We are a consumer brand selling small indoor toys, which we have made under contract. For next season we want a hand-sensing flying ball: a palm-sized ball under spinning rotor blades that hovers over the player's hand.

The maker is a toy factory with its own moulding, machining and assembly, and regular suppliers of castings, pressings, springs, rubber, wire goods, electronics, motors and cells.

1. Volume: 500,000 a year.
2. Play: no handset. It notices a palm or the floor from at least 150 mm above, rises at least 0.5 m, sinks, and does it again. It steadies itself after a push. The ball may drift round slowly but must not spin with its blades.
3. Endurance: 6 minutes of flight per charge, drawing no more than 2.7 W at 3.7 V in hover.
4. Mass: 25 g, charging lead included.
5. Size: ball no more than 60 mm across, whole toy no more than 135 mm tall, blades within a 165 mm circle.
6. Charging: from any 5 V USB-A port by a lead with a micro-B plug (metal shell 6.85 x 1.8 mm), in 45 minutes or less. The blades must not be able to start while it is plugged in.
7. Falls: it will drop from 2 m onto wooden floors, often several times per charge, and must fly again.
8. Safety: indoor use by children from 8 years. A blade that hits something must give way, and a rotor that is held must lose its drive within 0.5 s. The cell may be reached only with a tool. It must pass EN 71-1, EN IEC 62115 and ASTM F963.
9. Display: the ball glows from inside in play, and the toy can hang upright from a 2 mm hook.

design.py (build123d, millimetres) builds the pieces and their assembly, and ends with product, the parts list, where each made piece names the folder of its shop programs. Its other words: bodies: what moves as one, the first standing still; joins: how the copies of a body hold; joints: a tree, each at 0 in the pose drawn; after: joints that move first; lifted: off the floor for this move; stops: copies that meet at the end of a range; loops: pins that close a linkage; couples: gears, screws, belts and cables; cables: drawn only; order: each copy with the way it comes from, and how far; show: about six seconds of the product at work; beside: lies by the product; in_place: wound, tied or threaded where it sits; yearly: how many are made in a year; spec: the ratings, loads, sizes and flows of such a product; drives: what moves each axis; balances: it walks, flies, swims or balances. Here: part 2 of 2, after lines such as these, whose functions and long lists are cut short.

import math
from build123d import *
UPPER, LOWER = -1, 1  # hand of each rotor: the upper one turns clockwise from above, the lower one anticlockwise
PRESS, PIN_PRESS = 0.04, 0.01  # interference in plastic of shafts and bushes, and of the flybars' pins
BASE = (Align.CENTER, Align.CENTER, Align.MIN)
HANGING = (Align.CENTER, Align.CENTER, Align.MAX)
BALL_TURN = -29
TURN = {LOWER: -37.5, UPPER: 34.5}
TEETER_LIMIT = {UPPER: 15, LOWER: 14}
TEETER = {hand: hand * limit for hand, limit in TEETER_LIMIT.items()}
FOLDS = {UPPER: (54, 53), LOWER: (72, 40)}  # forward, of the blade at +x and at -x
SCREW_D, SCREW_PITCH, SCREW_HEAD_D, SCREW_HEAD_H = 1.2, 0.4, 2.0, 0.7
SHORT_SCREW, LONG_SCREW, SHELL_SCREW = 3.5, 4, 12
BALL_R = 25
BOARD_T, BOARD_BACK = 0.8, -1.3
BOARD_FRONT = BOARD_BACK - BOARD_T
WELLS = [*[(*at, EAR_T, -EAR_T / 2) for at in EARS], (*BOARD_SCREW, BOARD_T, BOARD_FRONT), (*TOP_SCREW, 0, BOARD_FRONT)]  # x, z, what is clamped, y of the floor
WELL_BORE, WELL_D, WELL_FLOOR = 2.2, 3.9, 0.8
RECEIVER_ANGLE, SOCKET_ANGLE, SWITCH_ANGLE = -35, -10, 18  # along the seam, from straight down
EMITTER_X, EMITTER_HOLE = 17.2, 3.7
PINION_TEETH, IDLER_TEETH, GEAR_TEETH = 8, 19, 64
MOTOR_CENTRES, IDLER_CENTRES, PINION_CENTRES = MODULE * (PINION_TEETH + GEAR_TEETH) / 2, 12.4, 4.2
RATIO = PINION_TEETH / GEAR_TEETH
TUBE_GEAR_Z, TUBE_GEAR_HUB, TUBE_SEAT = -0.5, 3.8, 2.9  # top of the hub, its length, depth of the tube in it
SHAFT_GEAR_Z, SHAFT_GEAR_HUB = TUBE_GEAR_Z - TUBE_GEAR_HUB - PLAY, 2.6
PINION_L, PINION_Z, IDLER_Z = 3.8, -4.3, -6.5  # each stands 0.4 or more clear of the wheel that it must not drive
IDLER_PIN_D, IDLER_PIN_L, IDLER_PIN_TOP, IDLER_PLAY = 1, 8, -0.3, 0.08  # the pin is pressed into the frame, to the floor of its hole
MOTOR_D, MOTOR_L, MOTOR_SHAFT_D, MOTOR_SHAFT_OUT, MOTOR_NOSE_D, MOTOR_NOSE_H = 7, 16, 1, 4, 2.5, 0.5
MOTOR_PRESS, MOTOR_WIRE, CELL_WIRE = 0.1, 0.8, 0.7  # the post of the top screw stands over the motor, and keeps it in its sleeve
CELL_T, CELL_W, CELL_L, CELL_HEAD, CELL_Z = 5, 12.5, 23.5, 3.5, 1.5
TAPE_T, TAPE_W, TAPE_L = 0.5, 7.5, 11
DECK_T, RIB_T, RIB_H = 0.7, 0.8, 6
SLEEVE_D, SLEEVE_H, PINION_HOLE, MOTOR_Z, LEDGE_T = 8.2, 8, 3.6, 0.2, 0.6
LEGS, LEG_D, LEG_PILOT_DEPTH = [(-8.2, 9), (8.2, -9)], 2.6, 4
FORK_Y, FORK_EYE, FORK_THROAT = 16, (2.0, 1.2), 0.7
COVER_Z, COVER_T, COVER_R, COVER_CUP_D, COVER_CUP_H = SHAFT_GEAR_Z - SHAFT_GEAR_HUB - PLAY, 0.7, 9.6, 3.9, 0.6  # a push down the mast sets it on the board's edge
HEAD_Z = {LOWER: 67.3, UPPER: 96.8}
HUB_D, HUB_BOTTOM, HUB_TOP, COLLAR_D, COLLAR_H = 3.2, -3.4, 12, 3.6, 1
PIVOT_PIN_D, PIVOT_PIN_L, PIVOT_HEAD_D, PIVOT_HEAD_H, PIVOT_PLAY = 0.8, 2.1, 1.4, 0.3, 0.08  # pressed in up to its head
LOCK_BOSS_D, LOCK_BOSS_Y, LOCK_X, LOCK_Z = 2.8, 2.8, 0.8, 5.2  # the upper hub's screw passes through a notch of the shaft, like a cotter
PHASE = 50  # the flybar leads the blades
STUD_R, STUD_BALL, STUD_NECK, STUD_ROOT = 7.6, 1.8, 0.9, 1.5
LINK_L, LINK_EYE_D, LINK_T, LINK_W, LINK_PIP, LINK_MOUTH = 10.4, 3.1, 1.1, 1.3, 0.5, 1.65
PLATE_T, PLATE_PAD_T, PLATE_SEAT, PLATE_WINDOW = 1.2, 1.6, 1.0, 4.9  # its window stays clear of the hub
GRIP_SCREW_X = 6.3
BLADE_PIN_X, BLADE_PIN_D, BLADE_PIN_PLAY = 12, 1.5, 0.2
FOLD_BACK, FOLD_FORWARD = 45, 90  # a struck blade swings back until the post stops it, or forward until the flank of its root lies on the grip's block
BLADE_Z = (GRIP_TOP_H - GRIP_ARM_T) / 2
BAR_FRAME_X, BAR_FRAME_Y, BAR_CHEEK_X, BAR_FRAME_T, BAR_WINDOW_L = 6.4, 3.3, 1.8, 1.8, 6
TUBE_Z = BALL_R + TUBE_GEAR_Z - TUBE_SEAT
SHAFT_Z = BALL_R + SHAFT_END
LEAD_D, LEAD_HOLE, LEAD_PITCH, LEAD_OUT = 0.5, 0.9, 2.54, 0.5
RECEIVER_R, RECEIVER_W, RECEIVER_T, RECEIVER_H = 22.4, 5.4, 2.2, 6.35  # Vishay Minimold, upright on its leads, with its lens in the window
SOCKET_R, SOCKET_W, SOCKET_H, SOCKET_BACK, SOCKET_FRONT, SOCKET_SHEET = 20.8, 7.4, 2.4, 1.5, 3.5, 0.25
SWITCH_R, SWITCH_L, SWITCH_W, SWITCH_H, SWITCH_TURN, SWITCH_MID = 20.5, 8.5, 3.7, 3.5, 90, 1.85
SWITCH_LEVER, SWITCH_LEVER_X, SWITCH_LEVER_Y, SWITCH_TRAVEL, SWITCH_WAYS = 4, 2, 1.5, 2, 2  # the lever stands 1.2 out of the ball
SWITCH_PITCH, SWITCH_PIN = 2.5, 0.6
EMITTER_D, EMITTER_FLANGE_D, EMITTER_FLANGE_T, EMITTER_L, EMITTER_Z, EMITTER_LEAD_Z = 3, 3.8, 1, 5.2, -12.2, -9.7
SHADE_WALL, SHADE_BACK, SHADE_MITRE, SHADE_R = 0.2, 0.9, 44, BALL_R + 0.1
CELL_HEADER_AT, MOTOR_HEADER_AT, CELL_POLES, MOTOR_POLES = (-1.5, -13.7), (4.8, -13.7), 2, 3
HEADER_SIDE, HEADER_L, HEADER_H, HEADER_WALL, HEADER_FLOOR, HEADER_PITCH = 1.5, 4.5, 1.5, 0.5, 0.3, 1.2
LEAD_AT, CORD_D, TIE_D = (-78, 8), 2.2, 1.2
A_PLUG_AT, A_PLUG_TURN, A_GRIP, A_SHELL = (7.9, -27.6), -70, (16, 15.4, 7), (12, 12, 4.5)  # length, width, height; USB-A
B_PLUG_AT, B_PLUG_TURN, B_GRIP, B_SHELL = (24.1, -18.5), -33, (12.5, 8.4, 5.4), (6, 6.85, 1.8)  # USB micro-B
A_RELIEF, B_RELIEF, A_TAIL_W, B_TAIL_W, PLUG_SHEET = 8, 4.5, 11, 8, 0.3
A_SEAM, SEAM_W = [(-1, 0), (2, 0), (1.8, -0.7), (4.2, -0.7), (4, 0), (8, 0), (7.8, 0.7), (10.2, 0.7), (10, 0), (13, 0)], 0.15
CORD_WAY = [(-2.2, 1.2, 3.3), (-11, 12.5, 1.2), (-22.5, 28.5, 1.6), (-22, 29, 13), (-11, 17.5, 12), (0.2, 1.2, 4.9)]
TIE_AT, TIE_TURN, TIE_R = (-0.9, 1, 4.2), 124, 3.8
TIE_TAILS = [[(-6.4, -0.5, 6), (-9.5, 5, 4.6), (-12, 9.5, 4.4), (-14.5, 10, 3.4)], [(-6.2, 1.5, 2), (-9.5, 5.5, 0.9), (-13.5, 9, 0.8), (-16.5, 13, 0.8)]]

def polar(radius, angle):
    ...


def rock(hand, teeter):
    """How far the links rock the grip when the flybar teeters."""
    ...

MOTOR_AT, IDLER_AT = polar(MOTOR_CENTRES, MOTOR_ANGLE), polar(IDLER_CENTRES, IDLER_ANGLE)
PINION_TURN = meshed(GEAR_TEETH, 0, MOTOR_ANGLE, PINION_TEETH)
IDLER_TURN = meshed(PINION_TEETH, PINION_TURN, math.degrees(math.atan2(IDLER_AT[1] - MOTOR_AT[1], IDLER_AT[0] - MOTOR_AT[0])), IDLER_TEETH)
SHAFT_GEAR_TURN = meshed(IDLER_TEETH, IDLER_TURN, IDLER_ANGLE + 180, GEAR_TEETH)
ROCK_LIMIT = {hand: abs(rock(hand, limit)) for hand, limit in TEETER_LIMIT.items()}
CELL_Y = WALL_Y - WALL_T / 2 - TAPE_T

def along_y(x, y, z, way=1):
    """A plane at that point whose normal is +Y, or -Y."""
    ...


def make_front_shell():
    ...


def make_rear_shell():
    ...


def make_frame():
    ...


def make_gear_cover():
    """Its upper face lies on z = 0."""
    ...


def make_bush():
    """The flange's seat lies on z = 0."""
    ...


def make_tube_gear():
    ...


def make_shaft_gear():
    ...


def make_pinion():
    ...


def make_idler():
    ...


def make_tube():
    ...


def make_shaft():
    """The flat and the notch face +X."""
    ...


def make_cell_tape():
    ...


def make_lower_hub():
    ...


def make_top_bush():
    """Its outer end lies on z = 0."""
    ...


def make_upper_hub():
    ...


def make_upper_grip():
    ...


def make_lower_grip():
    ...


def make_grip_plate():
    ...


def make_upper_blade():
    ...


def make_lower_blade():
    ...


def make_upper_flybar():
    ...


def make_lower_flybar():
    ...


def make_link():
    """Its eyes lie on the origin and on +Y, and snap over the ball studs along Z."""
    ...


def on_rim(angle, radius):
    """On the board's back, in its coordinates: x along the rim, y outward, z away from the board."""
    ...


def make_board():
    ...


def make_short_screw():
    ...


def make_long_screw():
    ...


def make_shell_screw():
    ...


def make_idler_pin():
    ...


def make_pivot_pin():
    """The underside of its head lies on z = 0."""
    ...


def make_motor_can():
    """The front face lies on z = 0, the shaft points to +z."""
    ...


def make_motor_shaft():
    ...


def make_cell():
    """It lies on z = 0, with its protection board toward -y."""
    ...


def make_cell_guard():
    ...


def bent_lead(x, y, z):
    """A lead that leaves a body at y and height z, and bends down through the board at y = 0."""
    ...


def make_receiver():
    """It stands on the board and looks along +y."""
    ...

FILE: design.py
def make_emitter():
    """It looks along +y; its leads enter the board on the x axis."""
    back, high = EMITTER_LEAD_Z - EMITTER_Z, -BOARD_BACK
    with BuildPart() as led:
        with Locations(along_y(0, back, high)):
            Cylinder(EMITTER_FLANGE_D / 2, EMITTER_FLANGE_T, align=BASE)
            Cylinder(EMITTER_D / 2, EMITTER_L, align=BASE)
        fillet(led.faces().sort_by(Axis.Y)[-1].edges(), EMITTER_D / 2 - 0.05)
        for k in (-1, 1):
            add(bent_lead(k * LEAD_PITCH / 2, back, high))
    return led.part


def make_emitter_shade():
    """As shrunk on. The emitter's back lies on z = 0."""
    bore, wide, step = (EMITTER_D - PRESS) / 2, EMITTER_FLANGE_D / 2, -EMITTER_FLANGE_T
    x, z = polar(SHADE_R, SHADE_MITRE - 90)
    with BuildPart() as shade:
        with BuildSketch(Plane.XZ):
            Polygon((wide, SHADE_BACK), (wide, step), (bore, step), (bore, -2 * EMITTER_L), (bore + SHADE_WALL, -2 * EMITTER_L),
                    (bore + SHADE_WALL, step - 2 * SHADE_WALL), (wide + SHADE_WALL, step - SHADE_WALL), (wide + SHADE_WALL, SHADE_BACK), align=None)
        revolve()
        split(bisect_by=Plane((x - EMITTER_X, 0, z - EMITTER_Z), z_dir=(x, 0, z)), keep=Keep.BOTTOM)
    return shade.part


def make_emitter_potting():
    with BuildPart() as potting:
        Cylinder(EMITTER_FLANGE_D / 2, SHADE_BACK, align=BASE)
        with GridLocations(LEAD_PITCH, 0, 2, 1):
            Hole(LEAD_D / 2)
    return potting.part


def micro_b(width, height):
    """The section of a USB micro-B shell, standing on y = 0 with its narrow side."""
    w, cut = width / 2, 0.4 * height
    with BuildSketch(mode=Mode.PRIVATE) as section:
        Polygon((cut - w, 0), (w - cut, 0), (w, cut), (w, height), (-w, height), (-w, cut), align=None)
        fillet(section.vertices(), 0.25)
    return section.sketch


def make_charge_socket():
    """USB micro-B receptacle, its mouth toward +y."""
    with BuildPart() as socket:
        with BuildSketch(Plane.XZ.offset(SOCKET_BACK)):
            add(micro_b(SOCKET_W, SOCKET_H))
        extrude(amount=-SOCKET_BACK - SOCKET_FRONT)
        with BuildSketch(Plane.XZ):
            with Locations((0, SOCKET_SHEET)):
                add(micro_b(SOCKET_W - 2 * SOCKET_SHEET, SOCKET_H - 2 * SOCKET_SHEET))
        extrude(amount=-SOCKET_FRONT, mode=Mode.SUBTRACT)
        with Locations((0, 0, SOCKET_H / 2 + 0.2)):
            Box(5, 2 * (SOCKET_FRONT - 0.8), 0.6)  # tongue
        split(bisect_by=Plane.XZ.offset(SOCKET_BACK), keep=Keep.BOTTOM)
    return socket.part


def make_switch_body():
    run = SWITCH_TRAVEL * (SWITCH_WAYS - 1)
    with BuildPart() as body:
        with Locations(Location((0, 0, SWITCH_MID), (SWITCH_TURN, 0, 0))):
            Box(SWITCH_L - 0.4, SWITCH_W - 0.4, SWITCH_H)  # base
            with Locations((0, 0, 0.4)):
                Box(SWITCH_L, SWITCH_W, SWITCH_H - 0.8)  # steel frame folded round it
            with Locations((0, 0, SWITCH_H / 2)):
                Box(SWITCH_LEVER_X + run + 0.2, SWITCH_LEVER_Y + 0.2, 2, mode=Mode.SUBTRACT)
        with Locations(*[(k * SWITCH_PITCH, 0, -1.2) for k in (-1, 0, 1)]):
            Box(SWITCH_PIN, 0.4, 4)
    return body.part


def make_switch_lever():
    with BuildPart() as lever:  # drawn at the -x end of its travel, which is off
        with Locations(Location((-SWITCH_TRAVEL * (SWITCH_WAYS - 1) / 2, 0, SWITCH_MID), (SWITCH_TURN, 0, 0))):
            with Locations((0, 0, SWITCH_H / 2 - 0.95)):
                Box(SWITCH_LEVER_X, SWITCH_LEVER_Y, SWITCH_LEVER + 0.95, align=(Align.CENTER, Align.CENTER, Align.MIN))
    return lever.part


def header_width(poles):
    return (poles - 1) * HEADER_PITCH + 2 * HEADER_SIDE


def keyed_plug(poles, tight):
    """The plug's outline, with its key on one side and its wires toward +y."""
    width = header_width(poles) - 2 * HEADER_WALL
    with BuildSketch(mode=Mode.PRIVATE) as outline:
        with Locations((0, HEADER_WALL / 2)):
            Rectangle(width + tight, HEADER_L - HEADER_WALL)
        with Locations((width / 2, 0)):
            Rectangle(HEADER_WALL, 1)
    return outline.sketch


def wire_socket(poles):
    with BuildPart(mode=Mode.PRIVATE) as socket:
        Box(header_width(poles), HEADER_L, HEADER_H, align=BASE)
        with BuildSketch(Plane.XY.offset(HEADER_FLOOR)):
            add(keyed_plug(poles, 0))
        extrude(amount=HEADER_H, mode=Mode.SUBTRACT)
    return socket.part


def wire_plug(poles):
    with BuildPart(mode=Mode.PRIVATE) as plug:
        with BuildSketch(Plane.XY.offset(HEADER_FLOOR)):
            add(keyed_plug(poles, PRESS))
        extrude(amount=HEADER_H - HEADER_FLOOR)
    return plug.part


def make_cell_socket():
    return wire_socket(CELL_POLES)


def make_cell_plug():
    return wire_plug(CELL_POLES)


def make_motor_socket():
    return wire_socket(MOTOR_POLES)


def make_motor_plug():
    return wire_plug(MOTOR_POLES)


A_PLUG = Pos(*A_PLUG_AT, A_GRIP[2] / 2) * Rot(0, 0, A_PLUG_TURN)
B_PLUG = Pos(*B_PLUG_AT, B_GRIP[2] / 2) * Rot(0, 0, B_PLUG_TURN)


def plug_grip(size, relief, tail_width):
    """A moulded grip behind x = 0, with its ribbed strain relief."""
    length, width, height = size
    with BuildPart(mode=Mode.PRIVATE) as grip:
        with BuildSketch():
            Polygon((0, -width / 2), (0, width / 2), (-0.6 * length, width / 2 + 0.1), (-length, tail_width / 2), (-length, -tail_width / 2), (-0.6 * length, -width / 2 - 0.1), align=None)
        extrude(amount=height / 2, both=True)
        fillet(grip.edges(), 0.8)
        with Locations((-0.4 * length, 0, height / 2)):
            Box(0.5 * length, 0.45 * width, 0.4, mode=Mode.SUBTRACT)  # thumb field
        with Locations(Plane.YZ.offset(-length).reverse()):
            Cone(height / 2 - 0.9, CORD_D / 2 + 0.4, relief, align=BASE)
            with Locations((0, 0, 0.4 * relief), (0, 0, 0.8 * relief)):
                Cylinder(height / 2 - 0.6, 0.2 * relief)
    return grip.part


def make_lead_a_grip():
    return plug_grip(A_GRIP, A_RELIEF, A_TAIL_W)


def make_lead_b_grip():
    return plug_grip(B_GRIP, B_RELIEF, B_TAIL_W)


def swept_wire(d, corners):
    """A wire that starts straight and curves past each corner in the widest arc that fits."""
    corners, edges = [Vector(corner) for corner in corners], []
    here = corners[0]
    for before, corner, after in zip(corners, corners[1:], corners[2:]):
        reach = 0.48 * min((corner - before).length, (after - corner).length)
        come, go = (corner - before).normalized(), (after - corner).normalized()
        edges += [Edge.make_line(here, corner - come * reach), Edge.make_tangent_arc(corner - come * reach, come, corner + go * reach)]
        here = corner + go * reach
    with BuildPart(mode=Mode.PRIVATE) as wire:
        with BuildSketch(Plane(corners[0], z_dir=corners[1] - corners[0])):
            Circle(d / 2)
        sweep(path=Wire([*edges, Edge.make_line(here, corners[-1])]))
    return wire.part


def make_lead_cord():
    a, b = [[(plug * Pos(-grip[0] - relief - out, 0, 0)).position for out in (0, 2.5)] for plug, grip, relief in ((A_PLUG, A_GRIP, A_RELIEF), (B_PLUG, B_GRIP, B_RELIEF))]
    return swept_wire(CORD_D, [*a, *CORD_WAY, *b[::-1]])


def make_lead_tie():
    """A twist tie, wound round both runs of the cord."""
    bundle = Plane(TIE_AT, x_dir=(*polar(1, TIE_TURN + 90), 0), z_dir=(*polar(1, TIE_TURN), 0))
    coil = [bundle.from_local_coords((*polar(TIE_R, turn), turn / 360 * (TIE_D + 0.2) - TIE_D)) for turn in range(60, 661, 60)]
    return swept_wire(TIE_D, [*TIE_TAILS[0][::-1], *coil, *TIE_TAILS[1]])


def make_lead_a_shell():
    length, width, height = A_SHELL
    with BuildPart() as shell:
        with BuildSketch(Plane.YZ):
            RectangleRounded(width, height, 0.5)
            RectangleRounded(width - 2 * PLUG_SHEET, height - 2 * PLUG_SHEET, 0.2, mode=Mode.SUBTRACT)
        extrude(amount=length)
        with Locations((length / 2, 0)), GridLocations(0, 6, 1, 2):
            Box(2, 2.6, height, mode=Mode.SUBTRACT)  # latch windows
        with BuildSketch(Plane.XY.offset(height / 2)):  # the dovetailed seam of the folded sheet
            with BuildLine():
                Polyline(*A_SEAM)
            trace(line_width=SEAM_W)
        extrude(amount=PLUG_SHEET / 2, both=True, mode=Mode.SUBTRACT)
    return shell.part


def make_lead_a_insert():
    length, width, height = A_SHELL
    with BuildPart() as insert:
        with BuildSketch(Plane.YZ):
            RectangleRounded(width - 2 * PLUG_SHEET, height - 2 * PLUG_SHEET, 0.2)
        extrude(amount=length - PLUG_SHEET)
        with Locations((length, 0, 0)):
            Box(1.5 * length, width, height, align=HANGING, mode=Mode.SUBTRACT)
    return insert.part


def make_lead_b_shell():
    length, width, height = B_SHELL
    with BuildPart() as shell:
        with BuildSketch(Plane.YZ):
            with Locations((0, -height / 2)):
                add(micro_b(width, height))
        extrude(amount=length)
        with Locations((length, 0, 0)):
            Box(7, 5.1, 0.7, mode=Mode.SUBTRACT)
        with Locations((0.6 * length, 0, -height / 2)), GridLocations(0, 4, 1, 2):
            Box(0.5 * length, 0.5, PLUG_SHEET, mode=Mode.SUBTRACT)  # slots of the latches
    return shell.part


# ---------------------------------------------------------------- places
BALL = Pos(0, 0, BALL_R) * Rot(0, 0, BALL_TURN)
BOARD = BALL * Pos(0, BOARD_BACK, 0) * Rot(90, 0, 0)
MOTOR = BALL * Pos(*MOTOR_AT, MOTOR_Z) * Rot(180, 0, 0)
CELL = BALL * Pos(0, CELL_Y, CELL_Z) * Rot(90, 0, 0)
SWITCH = BOARD * on_rim(SWITCH_ANGLE, SWITCH_R) * Rot(0, 0, 180)
EMITTER = BOARD * Pos(EMITTER_X, EMITTER_LEAD_Z) * Rot(180, 0, 0)
SHADE = BALL * Pos(EMITTER_X, 0, EMITTER_Z)
MOTOR_HEADER = BOARD * Pos(*MOTOR_HEADER_AT, BOARD_T)
CELL_HEADER = BOARD * Pos(*CELL_HEADER_AT, BOARD_T) * Rot(0, 0, 180)
LEAD = Pos(*LEAD_AT)
HANDS, SIDES = (LOWER, UPPER), (0, 180)
HUB = {hand: Pos(0, 0, HEAD_Z[hand]) * Rot(0, 0, TURN[hand]) for hand in HANDS}
GRIP = {hand: HUB[hand] * Rot(rock(hand, TEETER[hand]), 0, 0) for hand in HANDS}
BAR = {hand: HUB[hand] * Pos(0, 0, LINK_L) * Rot(0, 0, hand * PHASE) * Rot(0, TEETER[hand], 0) for hand in HANDS}
LOCK_SCREW = HUB[UPPER] * Rot(0, 0, UPPER * PHASE) * along_y(LOCK_X, -LOCK_BOSS_Y, LOCK_Z, -1).location


def blade_place(hand, k):
    return GRIP[hand] * Rot(0, 0, SIDES[k]) * Pos(BLADE_PIN_X, 0, BLADE_Z) * Rot(0, 0, hand * FOLDS[hand][k])


def link_place(hand, side):
    """From the grip's ball stud up to the flybar's."""
    low = (GRIP[hand] * Rot(0, 0, side) * Pos(0, STUD_R)).position
    high = (BAR[hand] * Rot(0, 0, side - hand * PHASE) * Pos(0, STUD_R)).position
    across = (high - low).cross((HUB[hand] * Rot(0, 0, side)).y_axis.direction)
    return Plane(low, x_dir=across, z_dir=across.cross(high - low)).location


def pivot_pin_place(hand, side):
    return BAR[hand] * Rot(0, 0, side) * along_y(0, BAR_FRAME_Y, 0).location


if __name__ == "__main__":
    short_screw, long_screw, pivot_pin, link, plate = make_short_screw(), make_long_screw(), make_pivot_pin(), make_link(), make_grip_plate()
    lower_blade, upper_blade, shell_screw = make_lower_blade(), make_upper_blade(), make_shell_screw()
    assembly = Compound(children=[
        BALL * make_rear_shell(),  # Rear shell-1
        BALL * make_front_shell(),  # Front shell-1
        *[BALL * along_y(x, floor - WELL_FLOOR, z, -1).location * shell_screw for x, z, _, floor in WELLS],  # Shell screw
        BALL * make_frame(),  # Frame-1
        BALL * make_bush(),  # Bush-1
        BALL * Pos(0, 0, COVER_Z) * make_gear_cover(),  # Gear cover-1
        *[BALL * Pos(x, y, COVER_Z - COVER_T) * Rot(180, 0, 0) * long_screw for x, y in LEGS],  # Cover screw
        MOTOR * make_motor_can(),  # Motor can-1
        MOTOR * make_motor_shaft(),  # Motor shaft-1
        BALL * Pos(*MOTOR_AT, PINION_Z) * Rot(0, 0, PINION_TURN) * make_pinion(),  # Pinion-1
        BALL * Pos(*IDLER_AT, IDLER_PIN_TOP - IDLER_PIN_L) * make_idler_pin(),  # Idler pin-1
        BALL * Pos(*IDLER_AT, IDLER_Z) * Rot(0, 0, IDLER_TURN) * make_idler(),  # Idler-1
        BALL * Pos(0, 0, TUBE_GEAR_Z) * make_tube_gear(),  # Tube gear-1
        Pos(0, 0, TUBE_Z) * make_tube(),  # Outer tube-1
        BALL * Pos(0, 0, SHAFT_GEAR_Z) * Rot(0, 0, SHAFT_GEAR_TURN) * make_shaft_gear(),  # Shaft gear-1
        Pos(0, 0, SHAFT_Z) * Rot(0, 0, TURN[UPPER] + UPPER * PHASE) * make_shaft(),  # Inner shaft-1
        CELL * Pos(0, 0, -TAPE_T) * make_cell_tape(),  # Cell tape-1
        CELL * make_cell(),  # Cell-1
        CELL * make_cell_guard(),  # Cell protection board-1
        BOARD * make_board(),  # Board-1
        BOARD * on_rim(RECEIVER_ANGLE, RECEIVER_R) * make_receiver(),  # Infrared receiver-1
        BOARD * on_rim(SOCKET_ANGLE, SOCKET_R) * make_charge_socket(),  # Charge socket-1
        SWITCH * make_switch_body(),  # Switch body-1
        SWITCH * make_switch_lever(),  # Switch lever-1
        EMITTER * make_emitter(),  # Infrared emitter-1
        SHADE * make_emitter_shade(),  # Emitter sleeve-1
        SHADE * make_emitter_potting(),  # Emitter potting-1
        MOTOR_HEADER * make_motor_socket(),  # Motor socket-1
        MOTOR_HEADER * make_motor_plug(),  # Motor plug-1
        CELL_HEADER * make_cell_socket(),  # Cell socket-1
        CELL_HEADER * make_cell_plug(),  # Cell plug-1
        HUB[LOWER] * Rot(0, 0, LOWER * PHASE) * make_lower_hub(),  # Lower hub-1
        HUB[LOWER] * Pos(0, 0, HUB_TOP) * Rot(180, 0, 0) * make_top_bush(),  # Top bush-1
        HUB[UPPER] * Rot(0, 0, UPPER * PHASE) * make_upper_hub(),  # Upper hub-1
        LOCK_SCREW * long_screw,  # Hub screw-1
        GRIP[LOWER] * make_lower_grip(),  # Lower grip-1
        GRIP[UPPER] * make_upper_grip(),  # Upper grip-1
        *[GRIP[hand] * plate for hand in HANDS],  # Grip plate
        *[GRIP[hand] * Rot(0, 0, side) * Pos(GRIP_SCREW_X, 0, -PLATE_SEAT) * Rot(180, 0, 0) * short_screw for hand in HANDS for side in SIDES],  # Grip screw
        *[blade_place(LOWER, k) * lower_blade for k in (0, 1)],  # Lower blade
        *[blade_place(UPPER, k) * upper_blade for k in (0, 1)],  # Upper blade
        BAR[LOWER] * make_lower_flybar(),  # Lower flybar-1
        BAR[UPPER] * make_upper_flybar(),  # Upper flybar-1
        *[pivot_pin_place(hand, side) * pivot_pin for hand in HANDS for side in SIDES],  # Flybar pin
        *[link_place(hand, side) * link for hand in HANDS for side in SIDES],  # Link
        LEAD * make_lead_cord(),  # Charging lead-1
        LEAD * make_lead_tie(),  # Twist tie-1
        LEAD * A_PLUG * make_lead_a_grip(),  # USB-A grip-1
        LEAD * B_PLUG * make_lead_b_grip(),  # Micro-B grip-1
        LEAD * A_PLUG * make_lead_a_shell(),  # USB-A shell-1
        LEAD * A_PLUG * make_lead_a_insert(),  # USB-A insert-1
        LEAD * B_PLUG * make_lead_b_shell(),  # Micro-B shell-1
    ])


# ---------------------------------------------------------------- product
def point(place, x=0, y=0, z=0):
    return list((place * Pos(x, y, z)).position)


def heading(place, x=0, y=0, z=0):
    return list((place * Pos(x, y, z)).position - place.position)


def moulded(folder, material, finish="black plastic", **more):
    return {"folder": folder, "material": material, "finish": finish, **more}


def bought(name, material, finish, grams, **more):
    return {"bought": name, "material": material, "finish": finish, "grams": grams, **more}


def tapping_screw(length, grams, material="steel, nickel plated", finish="nickel"):
    thread = {"male": True, "d": SCREW_D, "pitch": -SCREW_PITCH, "from": [0, 0, 0], "to": [0, 0, -length]}
    return bought(f"self-tapping screw for plastics PB {SCREW_D} x {length}, pan head {SCREW_HEAD_D}, cross recess", material, finish, grams, threads=[thread])


NAME = {LOWER: "lower", UPPER: "upper"}
FIRST = {LOWER: 1, UPPER: 3}  # number of the first of each head's paired copies
UP, DOWN = [0, 0, 1], [0, 0, -1]
FRONT, REAR = heading(BALL, y=-1), heading(BALL, y=1)
LINK_RANGE = {"tilt": [-20, 20], "lean": [-40, 40], "turn": [-20, 20]}  # the studs' necks limit tilt and turn
LEVEL = {f"{NAME[hand]} teeter": -TEETER[hand] for hand in HANDS}
SPREAD = {f"{NAME[hand]} fold {k + 1}": -FOLDS[hand][k] for hand in HANDS for k in (0, 1)}


def pair(piece, hand):
    return [f"{piece}-{FIRST[hand] + k}" for k in (0, 1)]


def own(piece, hand, number=1):
    return f"{NAME[hand].title()} {piece}-{number}"


def plate_of(hand):
    return f"Grip plate-{HANDS.index(hand) + 1}"


def head_bodies(hand):
    name = NAME[hand]
    return {
        f"{name} grip": [own("grip", hand), plate_of(hand), *pair("Grip screw", hand)],
        f"{name} flybar": [own("flybar", hand), *pair("Flybar pin", hand)],
        **{f"{name} blade {k + 1}": [own("blade", hand, k + 1)] for k in (0, 1)},
        **{f"{name} link {k + 1}": [pair("Link", hand)[k]] for k in (0, 1)},
    }


def head_joints(hand):
    name, limit = NAME[hand], ROCK_LIMIT[hand]
    rocked = rock(hand, TEETER[hand])
    # Teeter, rock and folds swing freely, and only the spin holds them. Nothing makes one wait for another: at rest, a blade can lie against a tilted flybar
    return [
        {"name": f"{name} teeter", "type": "hinge", "on": f"{name} rotor", "moves": f"{name} flybar", "at": point(BAR[hand]), "axis": heading(BAR[hand], y=1),
         "range": [side * TEETER_LIMIT[hand] - TEETER[hand] for side in (-1, 1)], "after": SPREAD, "holds_by": "load"},
        {"name": f"{name} rock", "type": "hinge", "on": f"{name} rotor", "moves": f"{name} grip", "at": point(GRIP[hand]), "axis": heading(GRIP[hand], x=1),
         "range": [-limit - rocked, limit - rocked], "holds_by": "load"},
        *[{"name": f"{name} fold {k + 1}", "type": "hinge", "on": f"{name} grip", "moves": f"{name} blade {k + 1}", "at": point(blade_place(hand, k)), "axis": heading(GRIP[hand], z=hand),
           "range": [end - FOLDS[hand][k] for end in (-FOLD_BACK, FOLD_FORWARD)], "after": LEVEL, "holds_by": "load"} for k in (0, 1)],
        *[{"name": f"{name} link {k + 1}", "type": "ball", "on": f"{name} flybar", "moves": f"{name} link {k + 1}", "at": point(link_place(hand, side), y=LINK_L),
           "axis": heading(link_place(hand, side), y=1), "range": LINK_RANGE} for k, side in enumerate(SIDES)],
    ]


def head_stops(hand):
    return [
        *[{"joint": f"{NAME[hand]} teeter", "at": side * TEETER_LIMIT[hand] - TEETER[hand], "between": [own("flybar", hand), own("hub", hand)]} for side in (-1, 1)],
        *[{"joint": f"{NAME[hand]} fold {k + 1}", "at": end - FOLDS[hand][k], "between": [own("blade", hand, k + 1), own("grip", hand)]} for k in (0, 1) for end in (-FOLD_BACK, FOLD_FORWARD)],
    ]


def head_steps(hand):
    below, aside = heading(GRIP[hand], z=-1), 1 if hand == UPPER else 0.2  # the grip's window goes round the bosses of the hub
    return [
        {"put": [own("hub", hand)]},
        *([{"put": ["Top bush-1"], "from": UP, "travel": 5}] if hand == LOWER else []),
        {"put": [own("grip", hand)], "path": [[0, 0, 0.6], heading(GRIP[hand], y=-aside, z=0.25), [0, 0, 7], heading(GRIP[hand], y=aside - 0.1), [0, 0, 14]]},
        {"put": [own("blade", hand, 1), own("blade", hand, 2)], "from": below, "travel": 10},
        {"put": [plate_of(hand)], "path": [heading(GRIP[hand], z=-PLATE_T), [0, 0, -12]]},
        {"put": pair("Grip screw", hand), "from": below, "travel": 8},
        {"put": [own("flybar", hand)], "from": UP, "travel": 20},
        *[{"put": [copy], "from": heading(pivot_pin_place(hand, side), z=1), "travel": 6} for copy, side in zip(pair("Flybar pin", hand), SIDES)],
        *[{"put": [copy], "from": heading(link_place(hand, side), z=1), "travel": 5} for copy, side in zip(pair("Link", hand), SIDES)],
    ]


def motor_lead(side):
    """From the motor's rear cap over its side, through the frame's fork, in a slack loop under the gear cover, and through the board's notch to its plug."""
    x, top, y = MOTOR_HEADER_AT[0] + side * HEADER_PITCH, MOTOR_Z + MOTOR_L, BOARD_FRONT - (HEADER_H + HEADER_FLOOR) / 2
    entry, bend = MOTOR_HEADER_AT[1] + HEADER_L / 2, 3 * MOTOR_WIRE
    way = [((side * 1.2, MOTOR_CENTRES, top - 0.4), (0, 0, 1)), ((side * 0.9, (MOTOR_CENTRES + FORK_Y) / 2, top + 2.2), (0, 1, 0)), ((side * 0.5, FORK_Y, top - 0.4), (0, 0, -1)),
           ((side * 0.45, FORK_Y, DECK_T / 2), (0, 0, -1)), ((side * 0.45 + 0.5, FORK_Y - 0.5, -9), (0, -0.2, -1)), ((x - 2, FORK_Y - 6, -14.5), (0.3, -1, 0)),
           ((x, y + bend, entry + bend), (0, -1, 0)), ((x, y, entry), (0, 0, -1))]
    return [["ball", point(BALL, *at), heading(BALL, *toward)] for at, toward in way]


def cell_lead(side):
    """From the cell's protection board in a loop to its plug."""
    x, y, cell_y = CELL_HEADER_AT[0] + side * HEADER_PITCH / 2, BOARD_FRONT - (HEADER_H + HEADER_FLOOR) / 2, CELL_Y - CELL_T / 2
    way = [((x, cell_y, CELL_Z - CELL_L / 2), (0, 0, -1)), ((x, y - 3.5, -19.5), (0, 1, 0)), ((x, y, CELL_HEADER_AT[1] - HEADER_L / 2), (0, 0, 1))]
    return [["ball", point(BALL, *at), heading(BALL, *toward)] for at, toward in way]


MOTOR_NAME = "coreless motor 7 x 16, shaft 1 x 4 with knurled end, 3.7 V, 41500 rpm, stall torque 1.8 mNm, CCW seen from the shaft end, white lead plus, black lead minus"
CELL_NAME = "lithium polymer pouch cell 501220, 3.7 V, 75 mAh, 20C, 2C charge, two leads, with a protection board that trips at 1.6 A and reads its own thermistor"
SWITCH_NAME = "slide switch SPDT, 8.5 x 3.7, 2 mm travel, lever 4, right angle"
LEAD_NAME = "charging lead, USB-A to micro-B, 5 V 0.5 A, with twist tie"
LEAD_COPIES = ["Charging lead-1", "Twist tie-1", "USB-A grip-1", "USB-A shell-1", "USB-A insert-1", "Micro-B grip-1", "Micro-B shell-1"]
HEADER_NAME = "wire-to-board {}, {} poles, 1.2 mm pitch, keyed, 3 A"

product = {
    "name": "Induction flying ball",
    "yearly": 500000,
    "pieces": {
        "Rear shell": moulded("rear_shell", "PP", "white plastic"),
        "Front shell": moulded("front_shell", "PP", "white plastic"),
        "Frame": moulded("frame", "PA6"),
        "Gear cover": moulded("gear_cover", "PA6"),
        "Pinion": moulded("pinion", "PA6", "white plastic"),
        "Idler": moulded("idler", "acetal (POM)", "white plastic"),
        "Tube gear": moulded("tube_gear", "acetal (POM)", "white plastic"),
        "Shaft gear": moulded("shaft_gear", "PA6", "white plastic"),
        "Lower hub": moulded("lower_hub", "PA6"),
        "Upper hub": moulded("upper_hub", "PA6"),
        "Lower grip": moulded("lower_grip", "acetal (POM)"),
        "Upper grip": moulded("upper_grip", "acetal (POM)"),
        "Grip plate": moulded("grip_plate", "acetal (POM)"),
        "Lower blade": moulded("lower_blade", "PP", "#eeeef8 plastic"),
        "Upper blade": moulded("upper_blade", "PP", "#eeeef8 plastic"),
        "Lower flybar": moulded("lower_flybar", "acetal (POM)"),
        "Upper flybar": moulded("upper_flybar", "acetal (POM)"),
        "Link": moulded("link", "PA6"),
        "Bush": {"folder": "bush", "material": "brass C360", "finish": "brass"},
        "Top bush": {"folder": "top_bush", "material": "brass C360", "finish": "brass"},
        "Outer tube": {"folder": "outer_tube", "material": "stainless steel 304", "finish": "stainless steel"},  # hard drawn, with three times the yield of the soft grade
        "Inner shaft": {"folder": "inner_shaft", "material": "stainless spring steel 301", "finish": "stainless steel"},
        "Cell tape": {"folder": "cell_tape", "material": "foam", "finish": "white foam"},
        "Board": {"folder": "board", "material": "FR4", "finish": "green"},
        "Shell screw": tapping_screw(SHELL_SCREW, 0.09),
        "Cover screw": tapping_screw(LONG_SCREW, 0.04),
        "Grip screw": tapping_screw(SHORT_SCREW, 0.035),
        "Hub screw": tapping_screw(LONG_SCREW, 0.04, "steel, blackened", "blackened steel"),
        "Idler pin": {"bought": f"ISO2338 {IDLER_PIN_D}x{IDLER_PIN_L}"},

        "Flybar pin": bought(f"headed pin {PIVOT_PIN_D} x {PIVOT_PIN_L}, head {PIVOT_HEAD_D}, knurled to 0.9 for 1 under the head", "steel", "blackened steel", 0.012),
        "Motor can": bought(MOTOR_NAME, "steel, nickel plated", "nickel", 2.5),
        "Motor shaft": bought(MOTOR_NAME, "stainless steel", "steel", 0.15),
        "Cell": bought(CELL_NAME, "foil pouch, lithium polymer", "silver foil", 2.0),
        "Cell protection board": bought(CELL_NAME, "circuit board under polyimide tape", "yellow tape", 0.25),
        "Infrared receiver": bought("infrared receiver module TSOP33138, 38 kHz, 2.5 to 5.5 V, Minimold", "epoxy", "black plastic", 0.2),
        "Infrared emitter": bought("infrared LED 3 mm, 940 nm, 50 mA", "epoxy", "#3a3f55 plastic", 0.1),
        "Emitter sleeve": bought("heat-shrink sleeve 4 mm, black, cut on a mitre", "polyolefin", "black plastic", 0.02),
        "Emitter potting": bought("black potting resin, one drop", "epoxy", "black plastic", 0.01),
        "Charge socket": bought("USB micro-B receptacle, 5 V 1.8 A", "stainless steel", "nickel", 0.2),
        "Switch body": bought(SWITCH_NAME, "zinc steel", "zinc steel", 0.24),
        "Switch lever": bought(SWITCH_NAME, "pom", "black plastic", 0.04),
        "Motor socket": bought(HEADER_NAME.format("socket", MOTOR_POLES), "LCP", "black plastic", 0.04),
        "Cell socket": bought(HEADER_NAME.format("socket", CELL_POLES), "LCP", "black plastic", 0.03),
        "Motor plug": bought(HEADER_NAME.format("plug", MOTOR_POLES), "LCP", "black plastic", 0.04),
        "Cell plug": bought(HEADER_NAME.format("plug", CELL_POLES), "LCP", "white plastic", 0.03),
        "Charging lead": bought(LEAD_NAME, "copper wire in pvc", "black plastic", 0.6),
        "Twist tie": bought(LEAD_NAME, "steel wire in pvc", "black plastic", 0.1),
        "USB-A grip": bought(LEAD_NAME, "pvc", "black plastic", 2.1),
        "Micro-B grip": bought(LEAD_NAME, "pvc", "black plastic", 0.75),
        "USB-A shell": bought(LEAD_NAME, "steel, nickel plated", "nickel", 0.85),
        "USB-A insert": bought(LEAD_NAME, "pbt", "white plastic", 0.4),
        "Micro-B shell": bought(LEAD_NAME, "steel, nickel plated", "nickel", 0.2),
    },
    "bodies": {
        "ball": ["Rear shell-1"],
        "motor rotor": ["Motor shaft-1", "Pinion-1"],
        "idler": ["Idler-1"],
        "lower rotor": ["Outer tube-1", "Tube gear-1", "Lower hub-1", "Top bush-1"],
        "upper rotor": ["Inner shaft-1", "Shaft gear-1", "Upper hub-1", "Hub screw-1"],
        **head_bodies(LOWER),
        **head_bodies(UPPER),
        "switch lever": ["Switch lever-1"],
    },
    "joins": [
        ["Bush-1", "Frame-1", "press"], ["Top bush-1", "Lower hub-1", "press"], ["Motor can-1", "Frame-1", "press"], ["Pinion-1", "Motor shaft-1", "press"],
        ["Tube gear-1", "Outer tube-1", "press"], ["Lower hub-1", "Outer tube-1", "press"], ["Shaft gear-1", "Inner shaft-1", "press"], ["Idler pin-1", "Frame-1", "press"],
        *[[copy, own("flybar", hand), "press"] for hand in HANDS for copy in pair("Flybar pin", hand)],
        ["Cell tape-1", "Frame-1", "glue"], ["Cell-1", "Cell tape-1", "glue"], ["Cell protection board-1", "Cell-1", "solder"],
        *[[f"{part}-1", "Board-1", "solder"] for part in ("Infrared receiver", "Infrared emitter", "Charge socket", "Switch body", "Motor socket", "Cell socket")],
        ["Emitter sleeve-1", "Infrared emitter-1", "press"],  # it is shrunk on with hot air
        ["Emitter potting-1", "Infrared emitter-1", "glue"],
        ["Motor plug-1", "Motor socket-1", "press"], ["Cell plug-1", "Cell socket-1", "press"],  # the plugs click in, and come out with a fingernail
    ],
    "joints": [
        # Nothing locks the motor: as it runs up, the spin itself spreads the blades and levels the flybars
        {"name": "motor", "type": "hinge", "on": "ball", "moves": "motor rotor", "at": point(MOTOR), "axis": DOWN, "after": {**LEVEL, **SPREAD}},
        {"name": "idler", "type": "hinge", "on": "ball", "moves": "idler", "at": point(BALL, *IDLER_AT, IDLER_Z + PINION_L / 2), "axis": UP},
        {"name": "lower rotor", "type": "hinge", "on": "ball", "moves": "lower rotor", "at": point(BALL), "axis": UP},
        {"name": "upper rotor", "type": "hinge", "on": "ball", "moves": "upper rotor", "at": point(BALL, z=COVER_Z), "axis": UP},
        *head_joints(LOWER),
        *head_joints(UPPER),
        {"name": "switch", "type": "slide", "on": "ball", "moves": "switch lever", "at": point(SWITCH, z=SWITCH_MID), "axis": heading(SWITCH, x=1), "range": [0, SWITCH_TRAVEL], "lifted": True},  # it is underneath, and is worked with the toy in the hand
    ],
    # The eyes of the links snap over their ball studs, and then turn on them with play.
    "loops": [{"between": [f"{NAME[hand]} link {k + 1}", f"{NAME[hand]} grip"], "type": "ball", "at": point(link_place(hand, side)), "axis": heading(link_place(hand, side), z=1)}
              for hand in HANDS for k, side in enumerate(SIDES)],
    "couples": [
        {"follows": "lower rotor", "drive": "motor", "ratio": RATIO, "between": ["Tube gear-1", "Pinion-1"]},
        {"follows": "idler", "drive": "motor", "ratio": PINION_TEETH / IDLER_TEETH, "between": ["Idler-1", "Pinion-1"]},
        {"follows": "upper rotor", "drive": "idler", "ratio": -IDLER_TEETH / GEAR_TEETH, "between": ["Shaft gear-1", "Idler-1"]},
    ],
    "stops": [*head_stops(LOWER), *head_stops(UPPER)],
    "drives": [{"joint": "motor", "by": ["Motor can-1", "Motor shaft-1"], "rated": 0.0007, "peak": 0.0018, "speed": 22000 * 6, "brake": False}],
    "balances": True,
    "beside": LEAD_COPIES,
    # Supply rails
    #   BAT   3.0 to 4.2 V from the 75 mAh cell by two AWG 28 leads and a 3 A plug: 0.69 A hovering, 1.1 A climbing, 1.3 to 1.6 A stalled. The cell's own trip is for shorts.
    #   VCC   BAT behind the switch in its on position, 50 mA: controller, four display LEDs, emitter and receiver.
    #   VBUS  5 V, 0.15 A from the micro-B socket to the charger, which feeds the cell in either position of the switch. A red LED glows through the shell until the cell is full.
    #         VBUS also holds the controller in reset, so the rotors can't start on the lead.
    # Motor: between BAT and two MOSFETs side by side that the controller pulses, by its own two leads and a 3 A plug, with a flyback diode. It starts 3 s after switching on, and runs up in 1 s.
    #   Its white lead goes to pole 1 (BAT) and its black one to pole 3. It hangs shaft down, so it turns clockwise from above, and both rotors lift.
    # Stall cut-off: every 50 ms the controller rests the pulses and reads the motor's back EMF on an analogue input: 1.7 V hovering, none when a rotor is caught.
    #   Under 0.8 V for 0.2 s it stops the motor until the switch is worked again, which leaves 0.9 J in the winding. The same input gives the cut-off at 3.0 V.
    # Emitter (38 kHz output), receiver (input) and switch are soldered in the board. Off leaves the gate pulled down, which stops the motor.
    "cables": [
        {"d": MOTOR_WIRE, "finish": "white plastic", "through": motor_lead(1)},
        {"d": MOTOR_WIRE, "finish": "black plastic", "through": motor_lead(-1)},
        {"d": CELL_WIRE, "finish": "red plastic", "through": cell_lead(-1)},
        {"d": CELL_WIRE, "finish": "black plastic", "through": cell_lead(1)},
    ],
    "order": [
        {"put": ["Frame-1"]},
        {"put": ["Bush-1", "Idler pin-1"], "from": DOWN, "travel": 16},
        {"group": "motor", "steps": [{"put": ["Motor can-1", "Motor shaft-1"]}, {"put": ["Pinion-1"], "from": DOWN, "travel": 8}]},
        {"put": ["@motor"], "from": UP, "travel": 36},
        {"group": "tube", "steps": [{"put": ["Outer tube-1"]}, {"put": ["Tube gear-1"], "from": DOWN, "travel": 6}]},
        {"put": ["@tube"], "from": DOWN, "travel": 56},
        {"group": "lower head", "steps": head_steps(LOWER)},
        {"put": ["@lower head"], "from": UP, "travel": 12},  # pressed on while an anvil can still back the tube's gear
        # The gearbox is now turned over into a nest, mast down, so that idler and shaft stay in place by their weight. The teeth and bearings are greased before the cover goes on.
        {"put": ["Idler-1"], "from": DOWN, "travel": 8},
        {"group": "shaft", "steps": [{"put": ["Inner shaft-1"]}, {"put": ["Shaft gear-1"], "from": DOWN, "travel": 6}]},
        {"put": ["@shaft"], "from": DOWN, "travel": 92},
        {"put": ["Gear cover-1"], "from": DOWN, "travel": 5},
        {"put": ["Cover screw-1", "Cover screw-2"], "from": DOWN, "travel": 8},
        {"put": ["Cell tape-1"], "from": FRONT, "travel": 5},
        {"put": ["Cell-1", "Cell protection board-1"], "from": FRONT, "travel": 10},
        {"put": ["Rear shell-1"], "from": REAR, "travel": 30},
        {"group": "board", "steps": [
            {"put": ["Board-1"]},
            {"put": ["Cell socket-1", "Motor socket-1"], "from": FRONT, "travel": 5},
            {"put": ["Charge socket-1", "Infrared receiver-1", "Infrared emitter-1"], "from": REAR, "travel": 6},
            {"put": ["Switch body-1", "Switch lever-1"], "from": REAR, "travel": 6},
            {"put": ["Emitter sleeve-1"], "from": DOWN, "travel": 12},
            {"put": ["Emitter potting-1"], "in_place": "poured"},
        ]},
        # The motor's leads, 60 long, are drawn forward under the cover, and the board's notch rises round them. Their slack of 10 lets the plug go in from the front.
        {"put": ["@board"], "path": [heading(BALL, y=-5.5), heading(BALL, z=-25)]},
        {"put": ["Motor plug-1", "Cell plug-1"], "from": FRONT, "travel": 5},
        {"put": ["Front shell-1"], "from": FRONT, "travel": 30},
        {"put": [f"Shell screw-{k + 1}" for k in range(len(WELLS))], "from": FRONT, "travel": 36},
        {"group": "upper head", "steps": head_steps(UPPER)},
        {"put": ["@upper head"], "from": UP, "travel": 30},
        {"put": ["Hub screw-1"], "from": heading(LOCK_SCREW, z=1), "travel": 6},
        {"put": LEAD_COPIES, "from": UP, "travel": 20},
    ],
    "show": [
        {"move": {"switch": SWITCH_TRAVEL}, "seconds": 0.4},
        {"light": True, "seconds": 0.3},
        {"move": {**LEVEL, **SPREAD}, "seconds": 0.9},
        {"move": {"motor": 720 / RATIO, **LEVEL}, "seconds": 1.6, "steady": True},
        {"move": {"motor": 1080 / RATIO, **{name: level + 10 for name, level in LEVEL.items()}}, "seconds": 0.8, "steady": True},
        {"move": {"motor": 1440 / RATIO, **{name: level - 10 for name, level in LEVEL.items()}}, "seconds": 0.8, "steady": True},
        {"move": {"motor": 2160 / RATIO, **LEVEL}, "seconds": 1.4, "steady": True},
    ],
    "spec": {"grams": 25, "volts": 3.7, "watts": 2.7, "run_hours": 0.1},
}
